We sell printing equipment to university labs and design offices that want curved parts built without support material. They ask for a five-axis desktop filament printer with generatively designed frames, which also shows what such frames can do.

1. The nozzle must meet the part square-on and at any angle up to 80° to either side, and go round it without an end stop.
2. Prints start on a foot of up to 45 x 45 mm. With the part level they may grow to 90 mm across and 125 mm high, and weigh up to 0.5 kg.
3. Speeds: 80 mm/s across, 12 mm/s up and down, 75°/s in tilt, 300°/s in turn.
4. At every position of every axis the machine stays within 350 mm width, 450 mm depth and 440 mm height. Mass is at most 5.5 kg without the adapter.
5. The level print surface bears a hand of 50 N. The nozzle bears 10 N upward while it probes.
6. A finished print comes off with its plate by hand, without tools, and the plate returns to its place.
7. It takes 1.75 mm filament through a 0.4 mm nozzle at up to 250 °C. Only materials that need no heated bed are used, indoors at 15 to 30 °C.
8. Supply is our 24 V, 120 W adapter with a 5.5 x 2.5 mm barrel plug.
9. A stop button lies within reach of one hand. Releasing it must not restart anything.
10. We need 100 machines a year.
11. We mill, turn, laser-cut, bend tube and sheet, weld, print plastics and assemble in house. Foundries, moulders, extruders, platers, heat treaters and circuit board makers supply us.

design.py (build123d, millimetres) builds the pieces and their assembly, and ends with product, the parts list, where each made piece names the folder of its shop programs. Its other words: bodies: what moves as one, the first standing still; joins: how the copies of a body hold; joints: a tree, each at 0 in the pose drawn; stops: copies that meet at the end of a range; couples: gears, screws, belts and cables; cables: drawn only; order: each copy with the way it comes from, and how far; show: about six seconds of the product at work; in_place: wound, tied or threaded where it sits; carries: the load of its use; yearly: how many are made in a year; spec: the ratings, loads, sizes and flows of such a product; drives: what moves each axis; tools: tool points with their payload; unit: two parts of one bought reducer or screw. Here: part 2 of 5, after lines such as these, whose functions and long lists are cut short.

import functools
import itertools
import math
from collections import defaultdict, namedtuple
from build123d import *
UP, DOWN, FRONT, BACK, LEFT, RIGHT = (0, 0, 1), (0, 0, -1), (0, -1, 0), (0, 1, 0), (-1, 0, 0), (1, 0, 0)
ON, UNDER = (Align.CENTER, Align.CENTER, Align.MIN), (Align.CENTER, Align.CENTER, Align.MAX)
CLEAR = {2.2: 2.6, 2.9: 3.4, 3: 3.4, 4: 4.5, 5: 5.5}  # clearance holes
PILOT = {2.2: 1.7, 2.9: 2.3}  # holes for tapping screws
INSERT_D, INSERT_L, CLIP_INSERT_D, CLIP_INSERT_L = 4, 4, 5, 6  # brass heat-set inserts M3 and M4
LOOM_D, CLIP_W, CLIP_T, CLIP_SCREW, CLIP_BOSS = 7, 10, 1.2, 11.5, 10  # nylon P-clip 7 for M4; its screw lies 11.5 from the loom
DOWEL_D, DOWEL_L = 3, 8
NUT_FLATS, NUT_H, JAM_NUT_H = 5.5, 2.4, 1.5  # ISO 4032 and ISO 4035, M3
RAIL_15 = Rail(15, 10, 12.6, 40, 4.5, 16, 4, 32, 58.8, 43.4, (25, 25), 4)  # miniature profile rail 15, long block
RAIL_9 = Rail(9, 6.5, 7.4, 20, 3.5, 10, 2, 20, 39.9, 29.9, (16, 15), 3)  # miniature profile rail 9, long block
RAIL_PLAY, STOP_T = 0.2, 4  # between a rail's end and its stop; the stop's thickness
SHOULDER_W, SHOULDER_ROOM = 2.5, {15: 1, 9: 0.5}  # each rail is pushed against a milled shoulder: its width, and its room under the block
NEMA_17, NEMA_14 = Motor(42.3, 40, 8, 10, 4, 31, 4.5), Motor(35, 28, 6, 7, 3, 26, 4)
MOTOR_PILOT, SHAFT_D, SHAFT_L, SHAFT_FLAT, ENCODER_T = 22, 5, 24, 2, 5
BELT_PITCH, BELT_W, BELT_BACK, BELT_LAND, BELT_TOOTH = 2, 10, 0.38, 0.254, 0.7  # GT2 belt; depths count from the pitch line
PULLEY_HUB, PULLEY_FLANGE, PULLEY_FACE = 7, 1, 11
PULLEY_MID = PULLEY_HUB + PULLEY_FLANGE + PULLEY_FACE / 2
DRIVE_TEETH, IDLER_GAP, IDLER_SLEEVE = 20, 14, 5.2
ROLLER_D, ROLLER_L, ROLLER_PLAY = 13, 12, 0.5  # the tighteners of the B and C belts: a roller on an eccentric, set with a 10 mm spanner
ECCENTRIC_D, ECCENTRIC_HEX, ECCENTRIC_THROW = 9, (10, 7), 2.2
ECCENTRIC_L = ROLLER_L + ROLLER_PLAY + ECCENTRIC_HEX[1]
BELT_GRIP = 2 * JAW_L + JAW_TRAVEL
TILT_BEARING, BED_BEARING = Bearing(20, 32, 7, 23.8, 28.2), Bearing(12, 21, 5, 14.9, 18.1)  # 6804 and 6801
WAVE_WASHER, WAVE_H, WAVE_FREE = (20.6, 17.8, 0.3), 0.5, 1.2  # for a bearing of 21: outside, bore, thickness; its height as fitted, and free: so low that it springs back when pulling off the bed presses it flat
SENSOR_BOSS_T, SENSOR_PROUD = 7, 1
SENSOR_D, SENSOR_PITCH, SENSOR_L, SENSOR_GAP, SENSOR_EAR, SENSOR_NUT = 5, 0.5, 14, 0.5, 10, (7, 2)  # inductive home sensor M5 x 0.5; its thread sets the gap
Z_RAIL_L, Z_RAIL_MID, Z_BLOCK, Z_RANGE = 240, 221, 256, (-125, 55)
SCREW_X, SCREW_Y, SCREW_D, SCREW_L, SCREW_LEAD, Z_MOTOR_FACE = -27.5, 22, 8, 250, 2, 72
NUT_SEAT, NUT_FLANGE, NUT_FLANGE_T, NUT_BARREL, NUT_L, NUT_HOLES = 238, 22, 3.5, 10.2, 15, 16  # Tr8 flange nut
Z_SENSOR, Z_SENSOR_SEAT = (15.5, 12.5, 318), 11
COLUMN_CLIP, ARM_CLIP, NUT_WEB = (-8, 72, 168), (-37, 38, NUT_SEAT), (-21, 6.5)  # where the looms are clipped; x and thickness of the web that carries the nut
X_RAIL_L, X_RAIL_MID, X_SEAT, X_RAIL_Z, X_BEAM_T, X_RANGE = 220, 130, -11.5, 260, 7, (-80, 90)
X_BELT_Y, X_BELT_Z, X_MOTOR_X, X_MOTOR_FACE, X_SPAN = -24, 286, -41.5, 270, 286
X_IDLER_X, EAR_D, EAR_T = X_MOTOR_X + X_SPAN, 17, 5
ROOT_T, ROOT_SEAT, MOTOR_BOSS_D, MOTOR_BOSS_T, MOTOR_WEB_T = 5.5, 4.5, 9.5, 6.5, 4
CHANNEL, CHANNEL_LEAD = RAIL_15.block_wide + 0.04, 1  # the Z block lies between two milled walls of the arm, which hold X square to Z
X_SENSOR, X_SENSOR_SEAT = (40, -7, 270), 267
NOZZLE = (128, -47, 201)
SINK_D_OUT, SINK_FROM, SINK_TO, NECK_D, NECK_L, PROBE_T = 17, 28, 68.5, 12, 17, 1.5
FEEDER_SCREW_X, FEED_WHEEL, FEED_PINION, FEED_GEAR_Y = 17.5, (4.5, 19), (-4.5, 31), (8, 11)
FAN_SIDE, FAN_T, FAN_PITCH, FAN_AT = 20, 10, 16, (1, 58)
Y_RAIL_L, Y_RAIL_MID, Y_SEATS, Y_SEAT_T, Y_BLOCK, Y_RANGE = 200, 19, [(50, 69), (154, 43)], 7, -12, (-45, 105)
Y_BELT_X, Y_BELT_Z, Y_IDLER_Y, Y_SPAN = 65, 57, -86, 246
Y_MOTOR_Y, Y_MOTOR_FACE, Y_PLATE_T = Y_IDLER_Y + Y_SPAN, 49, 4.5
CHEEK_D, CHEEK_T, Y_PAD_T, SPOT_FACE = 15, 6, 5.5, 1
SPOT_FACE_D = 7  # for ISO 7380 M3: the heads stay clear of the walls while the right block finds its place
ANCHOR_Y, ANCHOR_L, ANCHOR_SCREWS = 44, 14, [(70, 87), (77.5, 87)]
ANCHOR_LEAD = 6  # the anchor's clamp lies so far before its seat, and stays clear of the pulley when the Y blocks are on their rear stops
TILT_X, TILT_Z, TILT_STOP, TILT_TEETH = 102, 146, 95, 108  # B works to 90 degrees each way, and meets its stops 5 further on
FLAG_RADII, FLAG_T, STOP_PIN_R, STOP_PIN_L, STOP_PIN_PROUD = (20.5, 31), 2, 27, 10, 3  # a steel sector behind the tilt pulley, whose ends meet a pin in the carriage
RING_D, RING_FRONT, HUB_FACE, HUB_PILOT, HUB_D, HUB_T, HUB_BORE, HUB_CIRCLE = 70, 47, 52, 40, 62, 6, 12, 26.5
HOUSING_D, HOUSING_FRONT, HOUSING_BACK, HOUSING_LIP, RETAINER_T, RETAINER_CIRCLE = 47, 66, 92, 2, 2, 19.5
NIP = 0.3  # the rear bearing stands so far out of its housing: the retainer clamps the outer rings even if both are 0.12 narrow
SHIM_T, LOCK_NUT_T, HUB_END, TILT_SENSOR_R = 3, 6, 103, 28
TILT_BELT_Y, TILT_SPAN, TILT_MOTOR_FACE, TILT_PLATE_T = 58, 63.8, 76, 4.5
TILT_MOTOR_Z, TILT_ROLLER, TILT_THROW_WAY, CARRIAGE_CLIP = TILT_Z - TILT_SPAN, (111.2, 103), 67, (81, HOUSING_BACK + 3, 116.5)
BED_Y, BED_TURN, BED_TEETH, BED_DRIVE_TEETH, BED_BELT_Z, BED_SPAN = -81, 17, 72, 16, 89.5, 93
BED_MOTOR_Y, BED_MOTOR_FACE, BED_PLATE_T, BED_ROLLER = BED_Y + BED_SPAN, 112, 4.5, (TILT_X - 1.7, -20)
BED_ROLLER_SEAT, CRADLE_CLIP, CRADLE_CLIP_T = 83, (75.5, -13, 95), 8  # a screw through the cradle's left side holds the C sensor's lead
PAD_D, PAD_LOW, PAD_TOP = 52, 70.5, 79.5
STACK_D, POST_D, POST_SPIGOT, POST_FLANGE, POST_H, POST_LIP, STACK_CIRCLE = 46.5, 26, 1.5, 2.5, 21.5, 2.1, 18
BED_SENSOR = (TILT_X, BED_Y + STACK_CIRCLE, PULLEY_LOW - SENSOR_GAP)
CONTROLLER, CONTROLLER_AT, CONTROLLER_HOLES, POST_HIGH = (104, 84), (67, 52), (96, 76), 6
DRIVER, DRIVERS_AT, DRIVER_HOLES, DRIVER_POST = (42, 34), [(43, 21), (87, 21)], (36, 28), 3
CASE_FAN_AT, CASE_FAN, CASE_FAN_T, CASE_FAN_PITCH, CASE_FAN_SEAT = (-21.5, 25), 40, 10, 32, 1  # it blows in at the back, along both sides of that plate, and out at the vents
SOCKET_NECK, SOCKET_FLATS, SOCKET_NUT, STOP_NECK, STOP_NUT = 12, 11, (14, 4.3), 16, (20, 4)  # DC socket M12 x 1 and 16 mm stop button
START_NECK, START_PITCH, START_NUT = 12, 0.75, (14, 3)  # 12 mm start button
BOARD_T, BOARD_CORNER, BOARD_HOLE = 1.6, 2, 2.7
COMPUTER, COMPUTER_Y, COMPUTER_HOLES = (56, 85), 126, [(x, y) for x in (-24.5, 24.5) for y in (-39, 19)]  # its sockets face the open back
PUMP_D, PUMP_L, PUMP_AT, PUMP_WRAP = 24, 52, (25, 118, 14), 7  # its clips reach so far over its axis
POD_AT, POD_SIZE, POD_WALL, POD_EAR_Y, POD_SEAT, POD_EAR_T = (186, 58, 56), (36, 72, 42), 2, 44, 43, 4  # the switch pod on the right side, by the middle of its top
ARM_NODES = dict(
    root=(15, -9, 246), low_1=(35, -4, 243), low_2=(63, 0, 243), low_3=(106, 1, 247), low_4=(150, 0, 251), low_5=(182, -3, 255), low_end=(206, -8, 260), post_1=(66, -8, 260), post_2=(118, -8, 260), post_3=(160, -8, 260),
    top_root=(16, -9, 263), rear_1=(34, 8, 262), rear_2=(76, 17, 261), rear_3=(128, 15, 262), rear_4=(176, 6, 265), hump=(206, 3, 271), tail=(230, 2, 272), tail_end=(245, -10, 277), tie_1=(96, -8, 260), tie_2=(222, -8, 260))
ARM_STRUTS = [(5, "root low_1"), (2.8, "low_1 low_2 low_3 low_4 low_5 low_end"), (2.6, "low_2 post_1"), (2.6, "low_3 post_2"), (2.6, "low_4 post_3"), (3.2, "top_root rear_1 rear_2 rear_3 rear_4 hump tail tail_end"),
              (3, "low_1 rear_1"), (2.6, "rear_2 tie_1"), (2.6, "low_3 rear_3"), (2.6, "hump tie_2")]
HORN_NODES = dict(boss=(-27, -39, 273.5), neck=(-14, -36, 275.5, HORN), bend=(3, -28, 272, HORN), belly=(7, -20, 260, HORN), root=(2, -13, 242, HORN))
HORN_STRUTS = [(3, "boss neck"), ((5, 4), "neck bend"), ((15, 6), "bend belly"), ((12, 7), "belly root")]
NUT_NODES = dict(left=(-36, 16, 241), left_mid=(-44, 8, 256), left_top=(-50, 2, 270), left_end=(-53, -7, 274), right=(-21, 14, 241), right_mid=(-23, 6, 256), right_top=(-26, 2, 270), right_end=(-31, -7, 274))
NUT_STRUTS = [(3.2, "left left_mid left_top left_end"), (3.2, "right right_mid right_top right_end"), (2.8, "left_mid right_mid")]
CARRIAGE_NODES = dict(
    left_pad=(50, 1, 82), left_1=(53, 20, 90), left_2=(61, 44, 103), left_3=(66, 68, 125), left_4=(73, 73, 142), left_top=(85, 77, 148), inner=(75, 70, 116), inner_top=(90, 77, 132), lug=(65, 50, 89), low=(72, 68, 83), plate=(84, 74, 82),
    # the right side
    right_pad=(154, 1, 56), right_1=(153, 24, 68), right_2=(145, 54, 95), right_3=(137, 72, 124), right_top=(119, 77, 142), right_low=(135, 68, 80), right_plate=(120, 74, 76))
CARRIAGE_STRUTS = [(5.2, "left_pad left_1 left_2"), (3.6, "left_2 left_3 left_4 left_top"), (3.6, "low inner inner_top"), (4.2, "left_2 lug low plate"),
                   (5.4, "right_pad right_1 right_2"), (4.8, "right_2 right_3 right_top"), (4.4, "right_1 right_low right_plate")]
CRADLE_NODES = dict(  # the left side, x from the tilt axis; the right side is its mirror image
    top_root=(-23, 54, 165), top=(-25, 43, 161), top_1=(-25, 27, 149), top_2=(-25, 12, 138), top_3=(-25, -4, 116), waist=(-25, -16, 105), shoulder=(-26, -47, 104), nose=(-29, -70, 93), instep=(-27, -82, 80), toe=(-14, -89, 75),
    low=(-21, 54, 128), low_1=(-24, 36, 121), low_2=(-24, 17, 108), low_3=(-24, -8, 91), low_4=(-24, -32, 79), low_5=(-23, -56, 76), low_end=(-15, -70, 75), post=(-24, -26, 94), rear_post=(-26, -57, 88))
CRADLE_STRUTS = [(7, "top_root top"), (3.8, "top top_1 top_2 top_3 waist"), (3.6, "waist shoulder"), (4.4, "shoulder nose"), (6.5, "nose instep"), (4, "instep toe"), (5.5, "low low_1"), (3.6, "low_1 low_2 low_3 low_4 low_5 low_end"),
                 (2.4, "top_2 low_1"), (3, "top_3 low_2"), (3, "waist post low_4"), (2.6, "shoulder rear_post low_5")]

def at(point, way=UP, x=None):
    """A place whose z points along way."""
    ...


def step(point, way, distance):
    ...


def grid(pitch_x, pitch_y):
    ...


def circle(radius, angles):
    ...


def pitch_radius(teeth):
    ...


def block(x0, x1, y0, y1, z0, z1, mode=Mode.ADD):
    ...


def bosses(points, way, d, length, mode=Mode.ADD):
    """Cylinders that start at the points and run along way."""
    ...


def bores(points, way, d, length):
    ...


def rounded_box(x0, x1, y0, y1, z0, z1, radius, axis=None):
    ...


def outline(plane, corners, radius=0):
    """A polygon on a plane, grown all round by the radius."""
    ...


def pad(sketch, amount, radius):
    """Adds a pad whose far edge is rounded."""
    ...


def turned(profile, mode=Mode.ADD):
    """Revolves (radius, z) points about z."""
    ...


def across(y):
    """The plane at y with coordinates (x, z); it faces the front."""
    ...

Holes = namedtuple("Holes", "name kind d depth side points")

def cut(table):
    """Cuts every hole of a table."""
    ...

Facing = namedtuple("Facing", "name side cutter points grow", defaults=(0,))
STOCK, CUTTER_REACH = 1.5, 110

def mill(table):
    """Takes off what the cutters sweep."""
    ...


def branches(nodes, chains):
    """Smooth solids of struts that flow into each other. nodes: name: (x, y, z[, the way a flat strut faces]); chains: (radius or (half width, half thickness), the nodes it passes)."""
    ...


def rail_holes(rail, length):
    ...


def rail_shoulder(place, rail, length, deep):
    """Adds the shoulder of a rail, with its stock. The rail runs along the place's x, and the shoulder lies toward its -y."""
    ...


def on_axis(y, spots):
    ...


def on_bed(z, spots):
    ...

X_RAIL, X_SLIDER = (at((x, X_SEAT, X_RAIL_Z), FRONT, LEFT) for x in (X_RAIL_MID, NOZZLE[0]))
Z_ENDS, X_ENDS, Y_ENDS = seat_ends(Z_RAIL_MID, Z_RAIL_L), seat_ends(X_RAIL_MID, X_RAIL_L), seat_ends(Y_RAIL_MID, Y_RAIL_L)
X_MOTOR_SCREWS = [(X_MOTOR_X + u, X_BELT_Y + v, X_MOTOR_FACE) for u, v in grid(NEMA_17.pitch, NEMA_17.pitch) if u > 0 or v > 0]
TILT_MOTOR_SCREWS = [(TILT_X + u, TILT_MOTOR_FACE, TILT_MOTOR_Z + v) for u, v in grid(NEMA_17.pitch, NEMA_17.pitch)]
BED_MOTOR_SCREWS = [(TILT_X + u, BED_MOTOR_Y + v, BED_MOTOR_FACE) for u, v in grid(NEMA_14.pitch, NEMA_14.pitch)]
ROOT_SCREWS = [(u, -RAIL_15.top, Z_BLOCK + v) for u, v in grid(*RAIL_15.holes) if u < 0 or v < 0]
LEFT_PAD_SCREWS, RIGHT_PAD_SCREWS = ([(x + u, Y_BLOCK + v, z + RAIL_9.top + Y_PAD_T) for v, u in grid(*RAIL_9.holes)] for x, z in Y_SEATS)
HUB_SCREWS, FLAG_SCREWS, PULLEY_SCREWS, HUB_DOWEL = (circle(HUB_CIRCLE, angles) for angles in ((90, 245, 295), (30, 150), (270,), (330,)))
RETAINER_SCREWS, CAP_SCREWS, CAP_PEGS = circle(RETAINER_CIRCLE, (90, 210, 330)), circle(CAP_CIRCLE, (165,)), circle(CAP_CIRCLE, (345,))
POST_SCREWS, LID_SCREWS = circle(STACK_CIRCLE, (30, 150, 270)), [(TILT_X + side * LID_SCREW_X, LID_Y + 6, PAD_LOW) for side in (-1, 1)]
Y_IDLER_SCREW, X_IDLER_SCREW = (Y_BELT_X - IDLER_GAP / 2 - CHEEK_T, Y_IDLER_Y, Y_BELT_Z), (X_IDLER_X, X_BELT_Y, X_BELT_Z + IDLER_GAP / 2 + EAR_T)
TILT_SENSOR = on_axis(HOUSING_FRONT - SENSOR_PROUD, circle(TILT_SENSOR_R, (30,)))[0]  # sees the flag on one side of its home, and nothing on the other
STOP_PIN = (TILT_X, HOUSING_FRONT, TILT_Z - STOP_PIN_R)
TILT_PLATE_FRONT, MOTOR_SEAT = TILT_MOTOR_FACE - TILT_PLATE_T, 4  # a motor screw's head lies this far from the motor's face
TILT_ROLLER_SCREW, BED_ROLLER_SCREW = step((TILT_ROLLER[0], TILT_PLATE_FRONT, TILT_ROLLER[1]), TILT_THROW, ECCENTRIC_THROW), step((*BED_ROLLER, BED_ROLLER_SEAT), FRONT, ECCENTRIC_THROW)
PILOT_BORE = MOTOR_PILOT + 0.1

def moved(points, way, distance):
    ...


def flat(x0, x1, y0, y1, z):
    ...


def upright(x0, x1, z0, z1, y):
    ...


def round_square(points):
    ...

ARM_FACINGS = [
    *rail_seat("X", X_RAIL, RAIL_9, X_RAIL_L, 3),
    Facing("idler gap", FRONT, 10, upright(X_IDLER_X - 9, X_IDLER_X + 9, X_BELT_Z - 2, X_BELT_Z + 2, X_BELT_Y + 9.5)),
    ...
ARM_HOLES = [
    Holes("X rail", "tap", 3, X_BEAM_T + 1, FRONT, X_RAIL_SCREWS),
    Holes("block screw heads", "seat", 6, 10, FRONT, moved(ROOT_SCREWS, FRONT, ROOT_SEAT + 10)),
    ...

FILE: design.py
@functools.cache
def arm_casting():
    half, face, rear = RAIL_9.wide / 2, -RAIL_15.top, X_SEAT + X_BEAM_T
    side, post = CHANNEL / 2, (X_IDLER_X + 0.5, X_BELT_Y + 14)
    with BuildPart() as arm:
        block(*X_ENDS, X_SEAT - STOCK, rear, X_RAIL_Z - half, X_RAIL_Z + half)
        block(X_ENDS[1] - STOCK, X_ENDS[1] + STOP_T + 2, X_SEAT - RAIL_9.high, rear, X_RAIL_Z - half, X_RAIL_Z + half)  # end stop
        rail_shoulder(X_RAIL, RAIL_9, X_RAIL_L, X_BEAM_T)
        # root: a plate on the Z block, and a wall beside the block that is the X rail's other stop
        extrude(outline(across(face + STOCK), [(side - 4, Z_BLOCK + 6), *[ROOT_SCREWS[k][::2] for k in (1, 0, 2)]], 4.5), ROOT_T + STOCK)
        block(side - STOCK, X_ENDS[0] + STOCK, face - ROOT_T + 0.5, rear + 0.5, Z_BLOCK - 17, X_RAIL_Z + 7)
        extrude(outline(Plane.XY.offset(Z_BLOCK - 17), [(side + 1, face - 2), (side + 14, X_SEAT + 2), (side + 14, rear - 1), (side + 1, rear - 1)], 2.5), 9)  # gusset under the rail
        block(side - STOCK, X_ENDS[0] + 1, rear, Z_SENSOR[1] + 3, X_RAIL_Z - 1, X_RAIL_Z + 6)  # flag of the Z sensor
        bosses([(X_SENSOR[0], X_SENSOR[1] + 1, X_SENSOR_SEAT)], DOWN, SENSOR_EAR, 2 * half + SHOULDER_W - 0.5)
        # seats of the X motor and of the lead nut
        extrude(outline(Plane.XY.offset(X_MOTOR_FACE - STOCK), [p[:2] for p in X_MOTOR_SCREWS], 4), MOTOR_WEB_T + STOCK)
        bosses(moved(X_MOTOR_SCREWS, DOWN, STOCK), UP, MOTOR_BOSS_D, MOTOR_BOSS_T + STOCK)
        bores([(X_MOTOR_X, X_BELT_Y, X_MOTOR_FACE - STOCK)], UP, PILOT_BORE - 3, MOTOR_BOSS_T + STOCK)
        bosses([(SCREW_X, SCREW_Y, NUT_SEAT - STOCK)], UP, NUT_FLANGE + 2, 6 + STOCK)
        extrude(outline(Plane.XY.offset(NUT_SEAT - STOCK), [ARM_CLIP[:2], (SCREW_X - 4, SCREW_Y + 8)], CLIP_BOSS / 2), 6 + STOCK)  # lug for the loom
        # web between the X motor and the Z block, from the nut to the root and to the motor's seat
        web = [(face - 2.5, NUT_SEAT + 3.5), (SCREW_Y - 6, NUT_SEAT + 3), (X_MOTOR_SCREWS[2][1] + 5, X_MOTOR_FACE + 1), (face - 2.5, X_MOTOR_FACE + 1)]
        extrude(outline(Plane.YZ.offset(NUT_WEB[0]), web, 2.5), NUT_WEB[1])
        x, y = sum(NUT_WEB), face + STOCK
        extrude(outline(Plane.XY.offset(NUT_SEAT + 2), [(x - 1, y - 1), (x + 4, y - 1), (x - 1, y + 4)]), X_MOTOR_FACE - NUT_SEAT)  # fills the corner until the block's seat is milled
        extrude(outline(Plane.XY.offset(X_MOTOR_FACE - STOCK), [X_MOTOR_SCREWS[2][:2], (NUT_WEB[0] + 1.5, face + 1)], 4.2), MOTOR_WEB_T + STOCK + 0.5)
        # fork of the X idler
        for way, thick in ((-1, EAR_T + 1), (1, EAR_T)):
            ear = Plane.XY.offset(X_BELT_Z + way * (IDLER_GAP / 2 - STOCK))
            pad(outline(ear, [(X_IDLER_X, X_BELT_Y)], EAR_D / 2), way * (thick + STOCK), 3.5)
            pad(outline(ear, [(X_IDLER_X, X_BELT_Y), post], 5), way * (thick + STOCK - 0.5), 2)
        bosses([(*post, X_RAIL_Z - 2)], UP, 8, X_IDLER_SCREW[2] - X_RAIL_Z - 1)
        for nodes, struts in ((ARM_NODES, ARM_STRUTS), (HORN_NODES, HORN_STRUTS), (NUT_NODES, NUT_STRUTS)):
            add(branches(nodes, struts))
    return arm.part


def make_arm():
    with BuildPart() as arm:
        add(arm_casting())
        mill(ARM_FACINGS)
        cut(ARM_HOLES)
    return arm.part


CARRIAGE_FACINGS = [
    Facing("retainer seat", BACK, 14, on_axis(HOUSING_BACK, [(0, 0)]), 18),
    Facing("B motor seat", BACK, 14, upright(TILT_X - 17, TILT_X + 17, TILT_MOTOR_Z - 17, TILT_MOTOR_Z + 17, TILT_MOTOR_FACE)),
    *[Facing("Y block seat", DOWN, 14, flat(x - 6.5, x + 6.5, Y_BLOCK - 8, Y_BLOCK + 16, z + RAIL_9.top)) for x, z in Y_SEATS],
    Facing("belt anchor seat", DOWN, 14, [(x, ANCHOR_Y - 7, ANCHOR_SCREWS[0][1] + 9) for x in (ANCHOR_SCREWS[0][0] - 3, ANCHOR_SCREWS[1][0] + 6)]),
    Facing("front of the motor plate", DOWN, 14, [(x, TILT_PLATE_FRONT - 7, TILT_ROLLER_SCREW[2] + 7) for x in (TILT_X - 19, TILT_X + 19)])]
CARRIAGE_HOLES = [
    Holes("bearing seat", "bore", TILT_BEARING.outside, HOUSING_BACK - HOUSING_FRONT - HOUSING_LIP, BACK, on_axis(HOUSING_BACK, [(0, 0)])),
    Holes("bearing lip", "seat", TILT_BEARING.outer_ring + 0.8, HOUSING_BACK - HOUSING_FRONT + 2, BACK, on_axis(HOUSING_BACK, [(0, 0)])),
    Holes("retainer", "tap", 3, 7.5, BACK, on_axis(HOUSING_BACK, RETAINER_SCREWS)),
    Holes("B motor pilot", "bore", PILOT_BORE, TILT_PLATE_T + 2, BACK, [(TILT_X, TILT_MOTOR_FACE, TILT_MOTOR_Z)]),
    Holes("loom clip", "tap", 4, 7, BACK, [CARRIAGE_CLIP]),
    Holes("B motor screws", "sink", CLEAR[3], TILT_PLATE_T + 1, FRONT, moved(TILT_MOTOR_SCREWS, FRONT, TILT_PLATE_T)),
    Holes("B sensor", "fine", SENSOR_D, SENSOR_BOSS_T + 1, FRONT, [step(TILT_SENSOR, BACK, SENSOR_PROUD)]),
    Holes("roller", "tap", 3, 7.5, FRONT, [TILT_ROLLER_SCREW]),
    Holes("belt anchor", "tap", 3, 7.5, FRONT, [(x, ANCHOR_Y, z) for x, z in ANCHOR_SCREWS]),
    Holes("stop pin", "ream", DOWEL_D - 0.02, STOP_PIN_L - STOP_PIN_PROUD + 1, FRONT, [STOP_PIN]),
    # the left block leads; the right one finds its place in its holes before its screws are tightened
    Holes("left block screws", "sink", CLEAR[3], Y_PAD_T + 1, UP, LEFT_PAD_SCREWS),
    Holes("right block screw heads", "seat", SPOT_FACE_D, 0, UP, RIGHT_PAD_SCREWS),
    Holes("right block screws", "drill", CLEAR[3], Y_PAD_T + 1, UP, RIGHT_PAD_SCREWS)]


@functools.cache
def carriage_casting():
    with BuildPart() as carriage:
        bosses(on_axis(HOUSING_FRONT, [(0, 0)]), BACK, HOUSING_D, HOUSING_BACK - HOUSING_FRONT + STOCK)
        extrude(outline(across(HOUSING_FRONT), [(TILT_X + 12, TILT_Z + 7), TILT_SENSOR[::2]], SENSOR_EAR / 2), -SENSOR_BOSS_T)
        extrude(outline(across(HOUSING_FRONT), [(TILT_X, TILT_Z - 20), STOP_PIN[::2]], 4.5), -STOP_PIN_L - 1)  # lug of the stop pin
        # plate of the B motor, and its two stays
        plate = across(TILT_PLATE_FRONT - STOCK)
        corners = [p[::2] for p in round_square(TILT_MOTOR_SCREWS)]
        extrude(outline(plate, corners, 5.5), -TILT_PLATE_T - 2 * STOCK)
        for stay in ([corners[1], (TILT_X - 8, TILT_Z - 19)], [corners[2], TILT_ROLLER_SCREW[::2]], [TILT_ROLLER_SCREW[::2], (TILT_X + 13, TILT_Z - 17)]):
            extrude(outline(plate, stay, 4.5), -TILT_PLATE_T - 2 * STOCK)
        bosses([CARRIAGE_CLIP], FRONT, CLIP_BOSS, 23)  # lug for the loom
        bores(on_axis(HOUSING_FRONT, [(0, 0)]), BACK, TILT_BEARING.outer_ring - 2, HOUSING_BACK)
        bores([(TILT_X, HOUSING_FRONT, TILT_MOTOR_Z)], BACK, PILOT_BORE - 3, 15)
        extrude(outline(across(ANCHOR_Y - STOCK), [(ANCHOR_SCREWS[0][0] - 5, ANCHOR_SCREWS[0][1]), ANCHOR_SCREWS[1]], 4.5), -6 - STOCK)
        for (x, z), top in zip(Y_SEATS, (Y_PAD_T, Y_PAD_T + SPOT_FACE)):
            sole = [(x + u, Y_BLOCK + v) for u, v in ((-7.5, -8), (7.5, -8), (7.5, 8), (2, 16), (-2, 16), (-7.5, 8))]
            extrude(outline(Plane.XY.offset(z + RAIL_9.top - STOCK), sole, 4.4), top + STOCK)
        add(branches(CARRIAGE_NODES, CARRIAGE_STRUTS))
    return carriage.part


def make_y_carriage():
    with BuildPart() as carriage:
        add(carriage_casting())
        mill(CARRIAGE_FACINGS)
        cut(CARRIAGE_HOLES)
    return carriage.part


CRADLE_FACINGS = [
    Facing("hub seat", BACK, 14, on_axis(HUB_FACE, [(0, 0)]), RING_D / 2 - 4),  # it runs out over the struts' roots, beside the belt
    Facing("post seat", UP, 14, on_bed(PAD_TOP, [(0, 0)]), STACK_D / 2 - 6),
    Facing("roller seat", UP, 14, [BED_ROLLER_SCREW]),
    Facing("C motor seat", UP, 14, flat(TILT_X - 12.5, TILT_X + 12.5, BED_MOTOR_Y - 13, BED_MOTOR_Y + 13, BED_MOTOR_FACE))]
CRADLE_HOLES = [
    Holes("hub pilot", "bore", HUB_PILOT, HUB_FACE - RING_FRONT + 1, BACK, on_axis(HUB_FACE, [(0, 0)])),
    Holes("hub dowel", "ream", DOWEL_D + 0.03, HUB_FACE - RING_FRONT + 1, BACK, on_axis(HUB_FACE, HUB_DOWEL)),
    Holes("post pilot", "bore", POST_D, POST_SPIGOT, UP, on_bed(PAD_TOP, [(0, 0)])),
    Holes("spindle end", "seat", BED_BEARING.outer_ring + 0.4, PAD_TOP - PAD_LOW + 2, UP, on_bed(PAD_TOP, [(0, 0)])),
    Holes("post screws", "tap", 3, PAD_TOP - PAD_LOW + 1, UP, on_bed(PAD_TOP, POST_SCREWS)),
    Holes("C sensor", "fine", SENSOR_D, PAD_TOP - PAD_LOW + 1, UP, [(*BED_SENSOR[:2], PAD_TOP)]),
    Holes("roller", "tap", 3, 7, UP, [BED_ROLLER_SCREW]),
    Holes("C motor pilot", "bore", PILOT_BORE, BED_PLATE_T + 1, UP, [(TILT_X, BED_MOTOR_Y, BED_MOTOR_FACE)]),
    Holes("C motor screws", "sink", CLEAR[3], BED_PLATE_T + 1, DOWN, moved(BED_MOTOR_SCREWS, DOWN, BED_PLATE_T)),
    Holes("hub screws", "sink", CLEAR[3], HUB_FACE - RING_FRONT + 1, FRONT, on_axis(RING_FRONT, HUB_SCREWS)),
    Holes("lead clip", "drill", CLEAR[3], CRADLE_CLIP_T + 1, LEFT, [CRADLE_CLIP]),
    Holes("sensor cover", "tap", 3, PAD_TOP - PAD_LOW + 1, DOWN, LID_SCREWS)]


@functools.cache
def cradle_casting():
    deck, (_, y, z) = Plane.XY.offset(PAD_TOP - 0.5), CRADLE_NODES["low_4"]
    with BuildPart() as cradle:
        bosses(on_axis(RING_FRONT, [(0, 0)]), BACK, RING_D, HUB_FACE - RING_FRONT + STOCK)
        bores(on_axis(RING_FRONT, [(0, 0)]), BACK, HUB_PILOT - 3, HUB_FACE)
        pad(outline(deck, [(TILT_X, BED_Y)], PAD_D / 2), PAD_LOW - PAD_TOP + 0.5, 2)
        bosses(on_bed(PAD_TOP + STOCK, [(0, 0)]), DOWN, STACK_D + 1, 2 * STOCK)
        extrude(outline(deck, [(TILT_X - 13, BED_Y + 12), LID_SCREWS[0][:2], LID_SCREWS[1][:2], (TILT_X + 13, BED_Y + 12)], 5), PAD_LOW - PAD_TOP + 0.5)
        bosses([step(BED_ROLLER_SCREW, UP, STOCK)], DOWN, 11, 6 + STOCK)
        extrude(outline(Plane.YZ.offset(TILT_X - 23), [(y, z), (y + 4, z)], 2.5), 46)  # tie between the sides
        extrude(outline(Plane.XY.offset(z - 1.5), [(BED_ROLLER_SCREW[0], y + 3), BED_ROLLER_SCREW[:2]], 4.5), 3.5)
        bosses([CRADLE_CLIP], RIGHT, 9, CRADLE_CLIP_T)
        corners = [p[:2] for p in round_square(BED_MOTOR_SCREWS)]
        plate = Plane.XY.offset(BED_MOTOR_FACE + STOCK)
        extrude(outline(plate, corners, 5), -BED_PLATE_T - STOCK)
        extrude(outline(plate.offset(-STOCK - 0.5), [(TILT_X - 21, BED_MOTOR_Y + 1), (TILT_X + 21, BED_MOTOR_Y + 1)], 5), 0.5 - BED_PLATE_T)
        bores([(TILT_X, BED_MOTOR_Y, BED_MOTOR_FACE + STOCK)], DOWN, PILOT_BORE - 3, BED_PLATE_T + STOCK)
        for side in (1, -1):
            add(branches({name: (TILT_X + side * x, y, z) for name, (x, y, z) in CRADLE_NODES.items()}, CRADLE_STRUTS))
    return cradle.part


def make_cradle():
    with BuildPart() as cradle:
        add(cradle_casting())
        mill(CRADLE_FACINGS)
        cut(CRADLE_HOLES)
    return cradle.part


# ---------------------------------------------------------------- belts
# A belt's wheels are (u, v, pitch radius), counter-clockwise in its plane; a roller on its back has a negative radius.
Belt = namedtuple("Belt", "place wheels phase")
DRIVE_R, ROLLER_R = pitch_radius(DRIVE_TEETH), -(ROLLER_D / 2 + BELT_BACK)


def belt_legs(wheels):
    """For each wheel: the heading and length of the run that leaves it, and the wrap on the next wheel."""
    runs = []
    for (u, v, r), (u2, v2, r2) in zip(wheels, wheels[1:] + wheels[:1]):
        span = math.hypot(u2 - u, v2 - v)
        runs.append((math.atan2(v2 - v, u2 - u) - math.asin((r2 - r) / span), math.sqrt(span**2 - (r2 - r) ** 2)))
    return [(a, length, r * math.copysign(((b - a) * math.copysign(1, r)) % math.tau, r)) for (a, length), (b, _), (_, _, r) in zip(runs, runs[1:] + runs[:1], wheels[1:] + wheels[:1])]


def belt_length(wheels):
    return sum(run + wrap for _, run, wrap in belt_legs(wheels))

def belt_point(wheels, s, out):
    """The point that lies s along the pitch line, and out toward the belt's back."""
    s %= belt_length(wheels)
    for k, (heading, run, wrap) in enumerate(belt_legs(wheels)):
        if s <= run + wrap + 1e-9:
            (u, v, r), along = wheels[(k + 1) % len(wheels)], min(s - run, 0)
            heading += max(s - run, 0) / r
            return u + (r + out) * math.sin(heading) + along * math.cos(heading), v - (r + out) * math.cos(heading) + along * math.sin(heading)
        s -= run + wrap


def belt_teeth(belt):
    length = belt_length(belt.wheels)
    count = round(length / BELT_PITCH)
    return [belt.phase + k * length / count for k in range(count)]


def meshed(place, wheels, groove):
    """The belt whose teeth lie in the grooves of its first wheel, one of which is at the angle given."""
    return Belt(place, wheels, (math.radians(groove + 90) - belt_legs(wheels)[0][0]) * wheels[0][2] % BELT_PITCH)


def groove_way(belt, k, teeth, near):
    """The way, near the angle given, in which wheel k has a groove when it meshes with the belt."""
    u, v, _ = belt.wheels[k]
    u0, v0, _ = belt.wheels[-1 if k == 0 else 0]
    tooth = max((belt_point(belt.wheels, s, 0) for s in belt_teeth(belt)), key=lambda p: math.dist(p, (u0, v0)))
    angle = math.degrees(math.atan2(tooth[1] - v, tooth[0] - u))
    angle += round((near - angle) * teeth / 360) * 360 / teeth
    return tuple(Plane(belt.place * Rot(0, 0, angle)).x_dir)


X_BELT = Belt(at((0, 0, X_BELT_Z)), [(X_MOTOR_X, X_BELT_Y, DRIVE_R), (X_IDLER_X, X_BELT_Y, DRIVE_R)], (NOZZLE[0] + 1 - X_MOTOR_X) % BELT_PITCH)
Y_BELT = Belt(at((Y_BELT_X, 0, 0), RIGHT), [(Y_MOTOR_Y, Y_BELT_Z, DRIVE_R), (Y_IDLER_Y, Y_BELT_Z, DRIVE_R)], (Y_MOTOR_Y - ANCHOR_Y + ANCHOR_LEAD + BELT_GRIP / 2 + 1) % BELT_PITCH)
TILT_BELT = meshed(at((0, TILT_BELT_Y, 0), FRONT), [(TILT_X, TILT_Z, pitch_radius(TILT_TEETH)), (TILT_X, TILT_MOTOR_Z, DRIVE_R), (*TILT_ROLLER, ROLLER_R)], 0)
BED_BELT = meshed(at((0, 0, BED_BELT_Z)), [(TILT_X, BED_Y, pitch_radius(BED_TEETH)), (TILT_X, BED_MOTOR_Y, pitch_radius(BED_DRIVE_TEETH)), (*BED_ROLLER, ROLLER_R)], BED_TURN)
TOOTH = ((-0.55, 0), (-0.3, 1), (0.3, 1), (0.55, 0))  # along the belt, and depth in tooth heights


def make_belt(belt):
    inside = [belt_point(belt.wheels, s + along, -BELT_LAND - 0.03 - depth * BELT_TOOTH * 0.9) for s in belt_teeth(belt) for along, depth in TOOTH]
    back = lambda s: belt_point(belt.wheels, s, BELT_BACK)
    with BuildPart() as part:
        with BuildSketch():
            with BuildLine():
                s = 0
                for _, run, wrap in belt_legs(belt.wheels):
                    Line(back(s), back(s + run))
                    ThreePointArc(back(s + run), back(s + run + wrap / 2), back(s + run + wrap))
                    s += run + wrap
            make_face()
            Polygon(*inside, align=None, mode=Mode.SUBTRACT)
        extrude(amount=BELT_W / 2, both=True)
    return part.part


def belt_slot(plane, length):
    """The toothed slot that grips a belt's ends; the pitch line is the plane's x axis, and the teeth point along its y."""
    teeth = [(s + along * 1.2, BELT_LAND + 0.1 + depth * BELT_TOOTH) for s in range(-length // 2 | 1, length // 2 + 2, BELT_PITCH) for along, depth in TOOTH]
    return outline(plane, [(teeth[0][0] - 2, -BELT_BACK), (teeth[-1][0], -BELT_BACK), *teeth[::-1], (teeth[0][0] - 2, BELT_LAND + 0.1)])


def toothed(plane, teeth):
    """The section of a GT2 pulley, with a groove on the plane's x axis."""
    tip = pitch_radius(teeth) - BELT_LAND
    with BuildSketch(plane, mode=Mode.PRIVATE) as section:
        Circle(tip)
        with PolarLocations(tip, teeth):
            Polygon((0.3, 0.75), (-0.78, 0.42), (-0.78, -0.42), (0.3, -0.75), align=None, mode=Mode.SUBTRACT)
    return section.sketch


# ---------------------------------------------------------------- bought parts
def make_screw(kind, d, length):
    head, high, socket = {"cap": {3: (5.5, 3, 2.5), 4: (7, 4, 3), 5: (8.5, 5, 4)}, "button": {3: (5.7, 1.65, 2), 4: (7.6, 2.2, 2.5), 5: (9.5, 2.75, 3)},
                          "sunk": {3: (6.72, 0, 2)}, "tapping": {2.2: (4.2, 1.8, 1.4), 2.9: (5.5, 2.4, 2)}, "set": {3: (3, 0, 1.5)}}[kind][d]
    r, tip = d / 2, 0.8 * d if kind == "tapping" else 0.12 * d
    shank = [(0, -length), (0.1 * d if kind == "tapping" else r - tip, -length), (r, tip - length)]
    top = {"cap": [(r, 0), (head / 2, 0), (head / 2, 0.9 * high), (head / 2 - 0.25, high)], "sunk": [(r, r - head / 2), (head / 2, 0)], "set": [(r, 0)]}
    with BuildPart() as screw:
        turned([*shank, *top.get(kind, [(r, 0), (head / 2, 0), (head / 2, 0.2 * high), (0.42 * head, 0.65 * high), (0.25 * head, high)]), (0, high)])
        with BuildSketch(Plane.XY.offset(high)):
            RegularPolygon(socket / 2, 6, major_radius=False)
        extrude(amount=-0.45 * d, mode=Mode.SUBTRACT)
    return screw.part


def make_ring(outside, bore, length, align=ON):
    with BuildPart() as ring:
        Cylinder(outside / 2, length, align=align)
        Hole(bore / 2)
    return ring.part


def make_slug(d, length, edge):
    with BuildPart() as slug:
        Cylinder(d / 2, length, align=ON)
        chamfer(slug.edges().filter_by(GeomType.CIRCLE), edge)
    return slug.part


@functools.cache
def make_standard(name):
    """A screw, nut, dowel, magnet or insert, by its name."""
    family, size = name.split()
    if family == "ISO4032":
        return make_m3_nut(NUT_H)
    d, length = (float(n) for n in size.strip("M").split("x"))
    if family in ("ISO2338", "MAGNET"):
        return make_slug(d, length, 0.3 if family == "ISO2338" else 0.15)
    if family == "INSERT":
        return make_ring(INSERT_D if d == 3 else CLIP_INSERT_D, d, length, UNDER)
    return make_screw({"ISO4762": "cap", "ISO7380": "button", "ISO10642": "sunk", "TAPPING": "tapping", "ISO4026": "set"}[family], d, length)


def rail_section(rail, play):
    w, n, h = rail.wide / 2 + play, rail.waist / 2 + play, rail.high
    half = [(w, -play), (w, h * 0.45), (n, h * 0.58), (n, h * 0.68), (w, h * 0.8), (w, h * 0.95 + play), (w - h * 0.05, h + play)]
    return outline(Plane.YZ, half + [(-u, v) for u, v in half[::-1]])


def make_rail(rail, length):
    with BuildPart() as part:
        extrude(rail_section(rail, 0), length / 2, both=True)
        with Locations(*[(s, 0, rail.high) for s in rail_holes(rail, length)]):
            CounterBoreHole(1.75, 3, rail.sink)
    return part.part


def make_rail_block(rail):
    with BuildPart() as part:
        block(-rail.steel_long / 2, rail.steel_long / 2, -rail.block_wide / 2, rail.block_wide / 2, rail.gap, rail.top)
        chamfer(part.edges().filter_by(Axis.X).group_by(Axis.Z)[-1], 0.3)
        extrude(rail_section(rail, 0.05), rail.block_long, both=True, mode=Mode.SUBTRACT)
        bores([(u, v, rail.top) for u, v in grid(*rail.holes)], DOWN, 3, rail.deep)
    return part.part


def make_block_wipers(rail):
    with BuildPart() as part:
        for side in (-1, 1):
            block(side * rail.steel_long / 2, side * rail.block_long / 2, 0.3 - rail.block_wide / 2, rail.block_wide / 2 - 0.3, rail.gap, rail.top - 0.5)
        chamfer(part.edges().filter_by(Axis.X).group_by(Axis.Z)[-1], 0.8)
        extrude(rail_section(rail, 0.15), rail.block_long, both=True, mode=Mode.SUBTRACT)
        for way in (LEFT, RIGHT):  # the sunk screws of the wipers
            screws = [(way[0] * rail.block_long / 2, side * 0.37 * rail.block_wide, 0.62 * rail.top) for side in (-1, 1)]
            bores(screws, step((0, 0, 0), way, -1), 0.14 * rail.block_wide, 0.4)
            bores(screws, step((0, 0, 0), way, -1), 0.06 * rail.block_wide, 1.2)
    return part.part


def make_motor(motor, shaft=SHAFT_D, socket=True):
    """A stepper: its face on z = 0, its socket or its leads toward +y."""
    stack, screws = motor.long - motor.front - motor.rear, grid(motor.pitch, motor.pitch)
    with BuildPart() as case:
        for top, high, side, corner in ((0, motor.front, motor.side, motor.corner), (-motor.front, stack, motor.side - 0.4, 1.6 * motor.corner), (motor.rear - motor.long, motor.rear, motor.side, motor.corner)):
            with BuildSketch(Plane.XY.offset(top)) as section:
                Rectangle(side, side)
                chamfer(section.vertices(), corner)
            extrude(amount=-high)
        Cylinder(MOTOR_PILOT / 2, 2, align=ON)
        bores([(0, 0, 2)], DOWN, shaft + 0.1, motor.front + 1)
        bores([(u, v, 0) for u, v in screws], DOWN, 3, motor.deep)
        bores([(u, v, -motor.long) for u, v in screws], UP, 5.8, 2.2)  # the through screws lie sunk in the rear cap
        bosses([(u, v, 0.3 - motor.long) for u, v in screws], UP, 5, 2)
        bores([(u, v, 0.3 - motor.long) for u, v in screws], UP, 2.2, 1.2)
        if socket:
            block(-7, 7, motor.side / 2 - 6, motor.side / 2, 1 - motor.long, 6 - motor.long, Mode.SUBTRACT)  # JST PH socket
    return case.part


def make_motor_shaft(motor):
    with BuildPart() as shaft:
        bosses([(0, 0, 1.1 - motor.front)], UP, SHAFT_D, SHAFT_L + motor.front - 1.1)
        block(SHAFT_FLAT, SHAFT_D, -SHAFT_D, SHAFT_D, 3, SHAFT_L, Mode.SUBTRACT)
    return shaft.part


def make_encoder(motor, socket=True):
    with BuildPart() as encoder:
        add(rounded_box(*[s * (motor.side / 2 - 1.5) for s in (-1, 1, -1, 1)], -ENCODER_T, 0, 9, Axis.Z))
        fillet(encoder.edges().group_by(Axis.Z)[0], 1)
        if socket:
            block(-5, 5, motor.side / 2 - 6, motor.side / 2, 1 - ENCODER_T, -1, Mode.SUBTRACT)
    return encoder.part


def make_lead_screw():
    """Tr8 x 2, right-handed; the groove is one turn, repeated."""
    r, start = SCREW_D / 2, 6
    with BuildPart() as screw:
        turned([(0, 1.1 - NEMA_17.front), (r, 1.1 - NEMA_17.front), (r, SCREW_L - 0.8), (r - 0.8, SCREW_L), (0, SCREW_L)])
        groove = outline(Plane.XZ, [(r + 0.2, -0.65), (r + 0.2, 0.65), (r - 1.1, 0.3), (r - 1.1, -0.3)])
        turn = sweep(groove, Edge.make_helix(SCREW_LEAD, SCREW_LEAD, r), is_frenet=True, mode=Mode.PRIVATE)
        add([Pos(0, 0, z) * turn for z in range(start, SCREW_L - 3, SCREW_LEAD)], mode=Mode.SUBTRACT)
    return screw.part


def make_lead_nut():
    with BuildPart() as nut:
        Cylinder(NUT_FLANGE / 2, NUT_FLANGE_T, align=UNDER)
        bosses([(0, 0, -NUT_FLANGE_T - 1.5)], UP, NUT_BARREL, NUT_L)
        Hole(SCREW_D / 2 + 0.05)
        with PolarLocations(NUT_HOLES / 2, 4, 45):
            Hole(1.75)
    return nut.part


def pulley_hub(teeth):
    return round(2 * pitch_radius(teeth) + 3)


def make_drive_pulley(teeth):
    with BuildPart() as pulley:
        Cylinder(pulley_hub(teeth) / 2, PULLEY_HUB + PULLEY_FLANGE, align=ON)
        extrude(toothed(Plane.XY.offset(PULLEY_HUB + PULLEY_FLANGE), teeth), PULLEY_FACE)
        bosses([(0, 0, PULLEY_MID + PULLEY_FACE / 2)], UP, pulley_hub(teeth), PULLEY_FLANGE)
        Hole(SHAFT_D / 2)
        bores([(0, 0, PULLEY_HUB / 2)], RIGHT, 3, pulley_hub(teeth))
    return pulley.part


def make_idler():
    with BuildPart() as idler:
        extrude(toothed(Plane.XY, DRIVE_TEETH), PULLEY_FACE / 2, both=True)
        for side in (-1, 1):
            bosses([(0, 0, side * PULLEY_FACE / 2)], (0, 0, side), pulley_hub(DRIVE_TEETH), PULLEY_FLANGE)
        Hole(IDLER_SLEEVE / 2 + 0.03)
    return idler.part


def make_p_clip(d, wide, thick, reach, hole):
    """A P-clip, shut. Its screw stands on the origin, and the loom runs along y on the -x side."""
    r = d / 2 + thick
    with BuildPart() as clip:
        Cylinder(wide / 2, 2 * thick, align=ON)
        block(-reach, 0, -wide / 2, wide / 2, 0, 2 * thick)
        bosses([(-reach, -wide / 2, r)], BACK, 2 * r, wide)
        bores([(-reach, -wide / 2, r)], BACK, d, wide)
        Hole(hole / 2)
    return clip.part


def make_wave_washer():
    """Three waves, as pressed in its place."""
    outside, bore, thick = WAVE_WASHER
    wave = lambda r, a: (*circle(r, (a,))[0], (WAVE_H - thick) * (1 + math.cos(math.radians(3 * a))) / 2)
    rims = [[Edge.make_spline([wave(d / 2, a) for a in range(start, start + 181, 5)]) for d in (bore, outside)] for start in (0, 180)]
    with BuildPart() as washer:
        add([Solid.extrude(Face.make_surface_from_curves(*half), (0, 0, thick)) for half in rims])
    return washer.part


def make_lock_nut():
    with BuildPart() as nut:
        Cylinder(16, LOCK_NUT_T, align=ON)
        chamfer(nut.edges().group_by(Axis.Z)[-1], 1.5)
        Hole(TILT_BEARING.bore / 2)
        with PolarLocations(16, 4):
            Box(4, 4, 3 * LOCK_NUT_T, mode=Mode.SUBTRACT)
    return nut.part


def make_sensor():
    with BuildPart() as sensor:
        Cylinder(SENSOR_D / 2, SENSOR_L, align=UNDER)
        chamfer(sensor.edges().filter_by(GeomType.CIRCLE), 0.3)
    return sensor.part


def make_nozzle():
    with BuildPart() as nozzle:
        turned([(0.2, 0), (0.6, 0), (2, 3), (3.4, 4), (3.4, 7.5), (2, 7.5), (2, 50), (1, 50), (1, 3), (0.2, 1)])
    return nozzle.part


def make_nozzle_collar():
    with BuildPart() as collar:
        turned([(2, 7.5), (5.5, 7.5), (7.2, 9), (7.2, 13), (2, 13)])
    return collar.part


def make_heater():
    r = SINK_D_OUT / 2
    with BuildPart() as heater:
        turned([(2, 13), (r - 0.6, 13), (r, 13.6), (r, 22), (r - 0.4, 22.4), (r, 22.8), (r, SINK_FROM - 1), (4, SINK_FROM - 1), (4, SINK_FROM), (2, SINK_FROM)])
    return heater.part


def make_heat_sink():
    r, core, pitch = SINK_D_OUT / 2, 4, 2.4
    fins = [p for k in range(16) for z in [SINK_FROM + k * pitch] for p in ((r, z), (r, z + 1.1), (core, z + 1.1), (core, z + pitch))]
    with BuildPart() as sink:
        turned([(2, SINK_FROM), *fins, (r, fins[-1][1]), (r, SINK_TO), (NECK_D / 2, SINK_TO), (NECK_D / 2, SINK_TO + NECK_L), (2, SINK_TO + NECK_L)])
    return sink.part


def make_fan():
    with BuildPart() as fan:
        add(rounded_box(*[s * FAN_SIDE / 2 for s in (-1, 1, -1, 1)], -FAN_T, 0, 2, Axis.Z))
        bores([(0, 0, 0)], DOWN, FAN_SIDE - 1.5, FAN_T)
        bores([(u, v, 0) for u, v in grid(FAN_PITCH, FAN_PITCH)], DOWN, PILOT[2.2], FAN_T)
        bosses([(0, 0, -1)], DOWN, 10, FAN_T - 1)
        with Locations((0, 0, 0.5 - FAN_T)), PolarLocations(7, 3):
            Box(6, 1.2, 1)
        with Locations((0, 0, -FAN_T / 2 + 0.5)), PolarLocations(6.5, 5):
            Box(4.2, 0.5, 7, rotation=(40, 0, 0))
    return fan.part


FEEDER_EARS, FEEDER_HEADS, FEEDER_REAR = [(-15, 36), (15, 7.5)], [(-18, -8, 4.5), (18, -8, 4.5), (4, -11, 30), (3, -12, 9.5), (-15, 3, 36)], 14


def make_feeder_housing():
    (u, v), rear = FEED_WHEEL, FEED_GEAR_Y[1] + 0.5
    with BuildPart() as housing:
        add(rounded_box(-22, 22, -8, FEEDER_REAR - 1.5, 0, 4.5, 3, Axis.Z))
        for side in (-1, 1):
            extrude(outline(across(7), [(side * 18, 4), (side * 17, 7)], 3.9), 15)
        extrude(outline(across(7), [(-2, 6), (7, 6), (7, 30), (0, 30)], 3.5), 16)
        for (x, z), d, front in (((u, v), 14, -12), ((3, 9.5), 10, -12), ((4, 30), 7.5, -11)):
            bosses([(x, front, z)], BACK, d, 7 - front)
        extrude(outline(across(6), [(12.5, 9), (15, 19), (13.5, 31)], 3.2), 16.5)  # idler arm
        for bar in ([FEEDER_EARS[0], (-14, 4)], [FEEDER_EARS[0], (-1, 37.5)], [(-1, 37.5), (u + 3, v + 5)], [FEEDER_EARS[0], (u, v - 1)], [(u, v), (13, 4)], [(-14, 4), (u, v)]):
            extrude(outline(across(FEEDER_REAR), bar, 1.8), FEEDER_REAR - rear)
        bosses([(u, rear, v)], BACK, 10, FEEDER_REAR - rear)
        bosses([(FEEDER_EARS[0][0], 3, FEEDER_EARS[0][1])], BACK, 7, FEEDER_REAR - 3)
        extrude(outline(across(-6), [(13, 15), (14, 20)], 2), 6, mode=Mode.SUBTRACT)  # window onto the idler
        bores([(12, -11, 9)], BACK, 3, 3)
        bores([(u, -13, v)], BACK, SHAFT_D + 0.1, 30)
        bores([(u, -13, v)], BACK, 9, 2)
        bores([(u, -5.2, v)], BACK, 7.6, 10.4)
        bores([(FEED_PINION[0], 7, FEED_PINION[1])], BACK, 5.4, 8)
        bores([(0, 0, 0)], UP, 2, 40)
        bores([(side * FEEDER_SCREW_X, 0, 0) for side in (-1, 1)], UP, 3, 7)
    return housing.part


def make_feeder_screws():
    """The screw heads, the filament collet and the tension screw."""
    with BuildPart() as screws:
        bosses(FEEDER_HEADS, FRONT, 5.4, 2.2)
        bores(moved(FEEDER_HEADS, FRONT, 1), FRONT, 2.4, 1.2)
        turned([(1, 33.5), (3, 33.5), (3, 38), (4.2, 38), (4.2, 41), (1, 41)])
        bosses([(17, -2, 29)], RIGHT, 5, 9)
        bosses([(26, -2, 29)], RIGHT, 11, 6)
        fillet(screws.edges().filter_by(GeomType.CIRCLE).group_by(SortBy.RADIUS)[-1], 1.5)
    return screws.part


def make_feeder_motor():
    with BuildPart() as motor:
        Cylinder(18, 17, align=UNDER)
        fillet(motor.edges().group_by(Axis.Z)[0], 2)
        bores([(0, 0, 0)], DOWN, 3.1, 8)
    return motor.part


def make_feeder_wheel():
    back, front = -FEED_GEAR_Y[1], -FEED_GEAR_Y[0]
    with BuildPart() as wheel:
        turned([(0, 0.5 - FEEDER_REAR), (2.5, 0.5 - FEEDER_REAR), (2.5, back), (12.7, back), (12.7, front), (2.5, front), (2.5, -5), (3.65, -5), (3.65, 5), (2.5, 5), (2.5, 11), (0, 11)])
    return wheel.part


def make_feeder_pinion():
    with BuildPart() as pinion:
        turned([(0, -7.9), (1.5, -7.9), (1.5, 0.5), (2.2, 0.5), (2.2, FEEDER_REAR - FEED_GEAR_Y[0]), (0, FEEDER_REAR - FEED_GEAR_Y[0])])
    return pinion.part


def make_board(size, holes, hole=BOARD_HOLE, parts=()):
    """A circuit board; parts: (x, y, length, width, height) of what stands on a bought one."""
    with BuildPart() as board:
        with BuildSketch():
            RectangleRounded(*size, BOARD_CORNER)
            with Locations(*holes):
                Circle(hole / 2, mode=Mode.SUBTRACT)
        extrude(amount=BOARD_T)
        for x, y, long, wide, high in parts:
            with Locations((x, y, BOARD_T)):
                Box(long, wide, high, align=ON)
    return board.part


def make_controller():
    """With a heat sink on each driver, and the angled plug of its USB lead."""
    plugs = [(x, 37, 12, 6, 8) for x in range(-36, 37, 14)] + [(x, -37, 9, 6, 8) for x in range(-36, 37, 12)]
    sinks = [part for x in range(-36, 37, 14) for part in [(x, 24, 9, 9, 3), *[(x, 24 + v, 9, 1, 10) for v in (-4, -2, 0, 2, 4)]]]
    return make_board(CONTROLLER, grid(*CONTROLLER_HOLES), 3.4, [*plugs, *sinks, (0, -4, 14, 14, 1.4), (46, -16, 10, 30, 11), (-46, 2, 12, 9, 4), (-56.5, 2, 9, 12, 6), (30, 6, 8, 8, 10)])


def make_computer():
    """With the plug of the USB lead."""
    ports = [(-18, 32, 14, 17, 14), (0, 32, 14, 17, 14), (17.5, 31, 15, 19, 13), (0, 54.5, 16, 28, 8)]
    return make_board(COMPUTER, COMPUTER_HOLES, 2.7, [*ports, (24.5, -10, 5, 51, 8.5), (3, -12, 15, 15, 2.4), (3, 5, 14, 10, 1.2), (-24.5, -30, 7, 9, 3.2)])


def make_driver():
    fins = [(0, 4 + v, 9, 1, 9) for v in (-4, -2, 0, 2, 4)]
    return make_board(DRIVER, grid(*DRIVER_HOLES), 2.7, [(0, 4, 9, 9, 3), *fins, (-7.5, -13, 14, 7, 7), (7.5, -13, 14, 7, 7), (-13, 3, 8, 8, 9)])


def make_case_fan():
    """It blows toward z."""
    with BuildPart() as fan:
        add(rounded_box(*[s * CASE_FAN / 2 for s in (-1, 1, -1, 1)], 0, CASE_FAN_T, 3.4, Axis.Z))
        bores([(0, 0, 0)], UP, CASE_FAN - 2.6, CASE_FAN_T)
        bores([(u, v, 0) for u, v in grid(CASE_FAN_PITCH, CASE_FAN_PITCH)], UP, 3.5, CASE_FAN_T)
        bosses([(0, 0, 0.5)], UP, 21, CASE_FAN_T - 0.5)
        with Locations((0, 0, CASE_FAN_T - 1)), PolarLocations(14.5, 3):
            Box(9.6, 3, 2)
        with Locations((0, 0, 4.2)), PolarLocations(13.8, 7):
            Box(7.6, 0.8, 8, rotation=(50, 0, 0))
    return fan.part


def make_pump():
    with BuildPart() as pump:
        Cylinder(PUMP_D / 2, PUMP_L)
        chamfer(pump.edges().filter_by(GeomType.CIRCLE), 1)
        bosses([(0, 0, PUMP_L / 2)], UP, 3, 6)
        bores([(0, 0, PUMP_L / 2 + 6)], DOWN, 1.8, 10)
    return pump.part


def make_socket():
    with BuildPart() as socket:
        Cylinder(SOCKET_NECK / 2, 14, align=UNDER)
        Box(SOCKET_NECK, SOCKET_FLATS, 28, mode=Mode.INTERSECT)  # two flats keep it from turning
        Cylinder(6.9, 2, align=ON)
        chamfer(socket.edges().group_by(Axis.Z)[-1], 0.5)
        bores([(0, 0, 2)], DOWN, 6.3, 10)
    return socket.part


def make_socket_contacts():
    tags = [(0, y) for y in (-4, 0, 4)]
    with BuildPart() as contacts:
        bosses([(0, 0, -8)], UP, 2.45, 9)
        fillet(contacts.edges().group_by(Axis.Z)[-1], 0.73)
        with Locations(*[(*p, -14) for p in tags]):
            Box(2.2, 0.4, 4.5, align=UNDER)
        bores([(0, -5, -16.9)], BACK, 1.23, 10)
    return contacts.part


def make_socket_nut():
    flats, high = SOCKET_NUT
    with BuildPart() as nut:
        with BuildSketch(Plane.XY.offset(-POD_WALL)):
            RegularPolygon(flats / 2, 6, major_radius=False, rotation=30)
            Circle(SOCKET_NECK / 2 + 0.02, mode=Mode.SUBTRACT)
        extrude(amount=-high)
    return nut.part


def make_stop_button():
    with BuildPart() as button:
        turned([(0, -9.5), (STOP_NECK / 2, -9.5), (STOP_NECK / 2, 0), (10, 0), (10, 5), (6.5, 5), (6.5, 13), (15, 13), (15, 27), (0, 27)])
        fillet(button.edges().group_by(Axis.Z)[-1], 7)
    return button.part


def make_stop_contacts():
    with BuildPart() as contacts:
        add(rounded_box(-10, 10, -10, 10, -15.5, -9.5, 2, Axis.Z))
        block(-8.65, 8.65, -8.9, 8.9, -28, -15.5)
        with Locations(*[(*p, -28) for p in grid(8.8, 13.3)]):
            Box(2.8, 0.5, 6, align=UNDER)
    return contacts.part


def make_start_button():
    with BuildPart() as button:
        turned([(0, -18), (5, -18), (5, -12), (START_NECK / 2, -12), (START_NECK / 2, 0), (7, 0), (7, 0.8), (6, 1.5), (4.7, 1.5), (4.7, 0), (4.4, 0), (4.4, 1.5), (0, 1.5)])
        with Locations((-2.5, 0, -18), (2.5, 0, -18)):
            Box(0.5, 2, 5, align=UNDER)
    return button.part


def make_m3_nut(high):
    flats = NUT_FLATS
    with BuildPart() as nut:
        with BuildSketch():
            RegularPolygon(flats / 2, 6, major_radius=False)
        extrude(amount=high)
        turned([(1.5, 0), (flats / 2, 0), (flats / 2 + 0.5, 0.35), (flats / 2 + 0.5, high - 0.35), (flats / 2, high), (1.5, high)], Mode.INTERSECT)
    return nut.part


def make_nut(d, flats, high):
    with BuildPart() as nut:
        with BuildSketch():
            RegularPolygon(flats / 2, 6, major_radius=False)
            Circle(d / 2, mode=Mode.SUBTRACT)
        extrude(amount=-high)
    return nut.part


# ---------------------------------------------------------------- turned, milled and cut pieces
SHAFT_FIT, PILOT_FIT, EDGE = 0.01, 0.04, 0.4  # off a bearing journal and off a pilot, on the diameter; lead-in chamfers
HUB_NOSE, HUB_SPIGOT, HUB_MOUTH = HUB_FACE - RING_FRONT + 0.5, 5, 22
HUB_SHOULDER, HUB_THREAD = HUB_FACE - HOUSING_FRONT - HOUSING_LIP, HUB_FACE - HOUSING_BACK - 1.5
HUB_HOLES = [
    Holes("cradle screws", "tap", 3, HUB_T + 1, UP, [(*p, 0) for p in HUB_SCREWS]),
    Holes("pulley screws", "tap", 3, HUB_T + 1, UP, [(*p, 0) for p in FLAG_SCREWS + PULLEY_SCREWS]),
    Holes("dowel", "ream", DOWEL_D - 0.02, HUB_T + 1, UP, [(*p, 0) for p in HUB_DOWEL]),
    Holes("cap screw", "tap", 3, 6, UP, [(*p, HUB_NOSE) for p in CAP_SCREWS]),
    Holes("cap's peg", "drill", CLEAR[3], 4, UP, [(*p, HUB_NOSE) for p in CAP_PEGS])]


def hub_profile():
    """The nose, the flange and shaft, and the bore, each from the front. z points to the front, and the cradle lies on z = 0."""
    pilot, flange, shaft, end = (HUB_PILOT - PILOT_FIT) / 2, HUB_D / 2, (TILT_BEARING.bore - SHAFT_FIT) / 2, HUB_FACE - HUB_END
    shoulder, spigot = TILT_BEARING.inner_ring / 2, -HUB_T - HUB_SPIGOT
    return ([(pilot - EDGE, HUB_NOSE), (pilot, HUB_NOSE - EDGE), (pilot, 0), (flange - EDGE, 0), (flange, -EDGE)],
            [(flange, EDGE - HUB_T), (flange - EDGE, -HUB_T), (pilot, -HUB_T), (pilot, spigot + EDGE), (pilot - EDGE, spigot), (shoulder, spigot), (shoulder, HUB_SHOULDER), (shaft, HUB_SHOULDER),
             (shaft, end + 0.8), (shaft - 0.8, end)],
            [(HUB_MOUTH / 2, HUB_NOSE), (HUB_BORE / 2 + 1, HUB_NOSE - 8), (HUB_BORE / 2, HUB_NOSE - 8), (HUB_BORE / 2, end)])


def make_tilt_hub():
    nose, shaft, bore = hub_profile()
    with BuildPart() as hub:
        turned(nose + shaft + bore[::-1])
        cut(HUB_HOLES)
    return hub.part


TILT_SPACER = (TILT_BEARING.outside - 0.1, TILT_BEARING.outer_ring + 0.3, HOUSING_BACK - HOUSING_FRONT - HOUSING_LIP + NIP - 2 * TILT_BEARING.wide)  # outside, bore, length
BED_BEARING_GAP = POST_H - POST_LIP - WAVE_H + POST_SPIGOT - 2 * BED_BEARING.wide
SPACER_PLAY = 0.4  # the bed's spacer is so much shorter than its sleeve, so that the wave washer preloads the C bearings through their balls
BED_SPACER = (BED_BEARING.outside - 0.1, BED_BEARING.outer_ring + 0.4, BED_BEARING_GAP - SPACER_PLAY)
PRELOAD = 0.1  # the hub's sleeve is so much shorter than its spacer, so that the lock nut can take up the B bearings' play
HUB_SLEEVE, SPINDLE_SLEEVE = ((b.inner_ring - 0.3, b.bore + 0.1, length) for b, length in ((TILT_BEARING, TILT_SPACER[2] - PRELOAD), (BED_BEARING, BED_BEARING_GAP)))
HUB_COLLAR, SPINDLE_COLLAR, COLLAR_END, SLEEVE_LEAD = TILT_SPACER[1] - 0.4, BED_SPACER[1] - 0.4, 1, 0.5  # a collar centres each sleeve in its spacer until the shaft comes
HUB_WASHER, ROLLER = (*HUB_SLEEVE[:2], SHIM_T), (ROLLER_D, ECCENTRIC_D + 0.1, ROLLER_L)
RETAINER_BORE = TILT_BEARING.outer_ring + 0.8
ECCENTRIC_HOLE = Holes("screw", "drill", 3.2, ECCENTRIC_L + 1, UP, [(ECCENTRIC_THROW, 0, ECCENTRIC_L)])


def make_tilt_spacer():
    return make_ring(*TILT_SPACER)


def make_bed_spacer():
    return make_ring(*BED_SPACER)


def make_sleeve(sizes, collar):
    outside, bore, length = sizes
    with BuildPart() as sleeve:
        Cylinder(outside / 2, length, align=ON)
        bosses([(0, 0, COLLAR_END)], UP, collar, length - 2 * COLLAR_END)
        Hole(bore / 2)
        chamfer(sleeve.edges().filter_by(GeomType.CIRCLE).group_by(SortBy.RADIUS)[0], SLEEVE_LEAD)
    return sleeve.part


def make_hub_sleeve():
    return make_sleeve(HUB_SLEEVE, HUB_COLLAR)


def make_spindle_sleeve():
    return make_sleeve(SPINDLE_SLEEVE, SPINDLE_COLLAR)


def make_hub_washer():
    return make_ring(*HUB_WASHER)


def make_roller():
    return make_ring(*ROLLER)
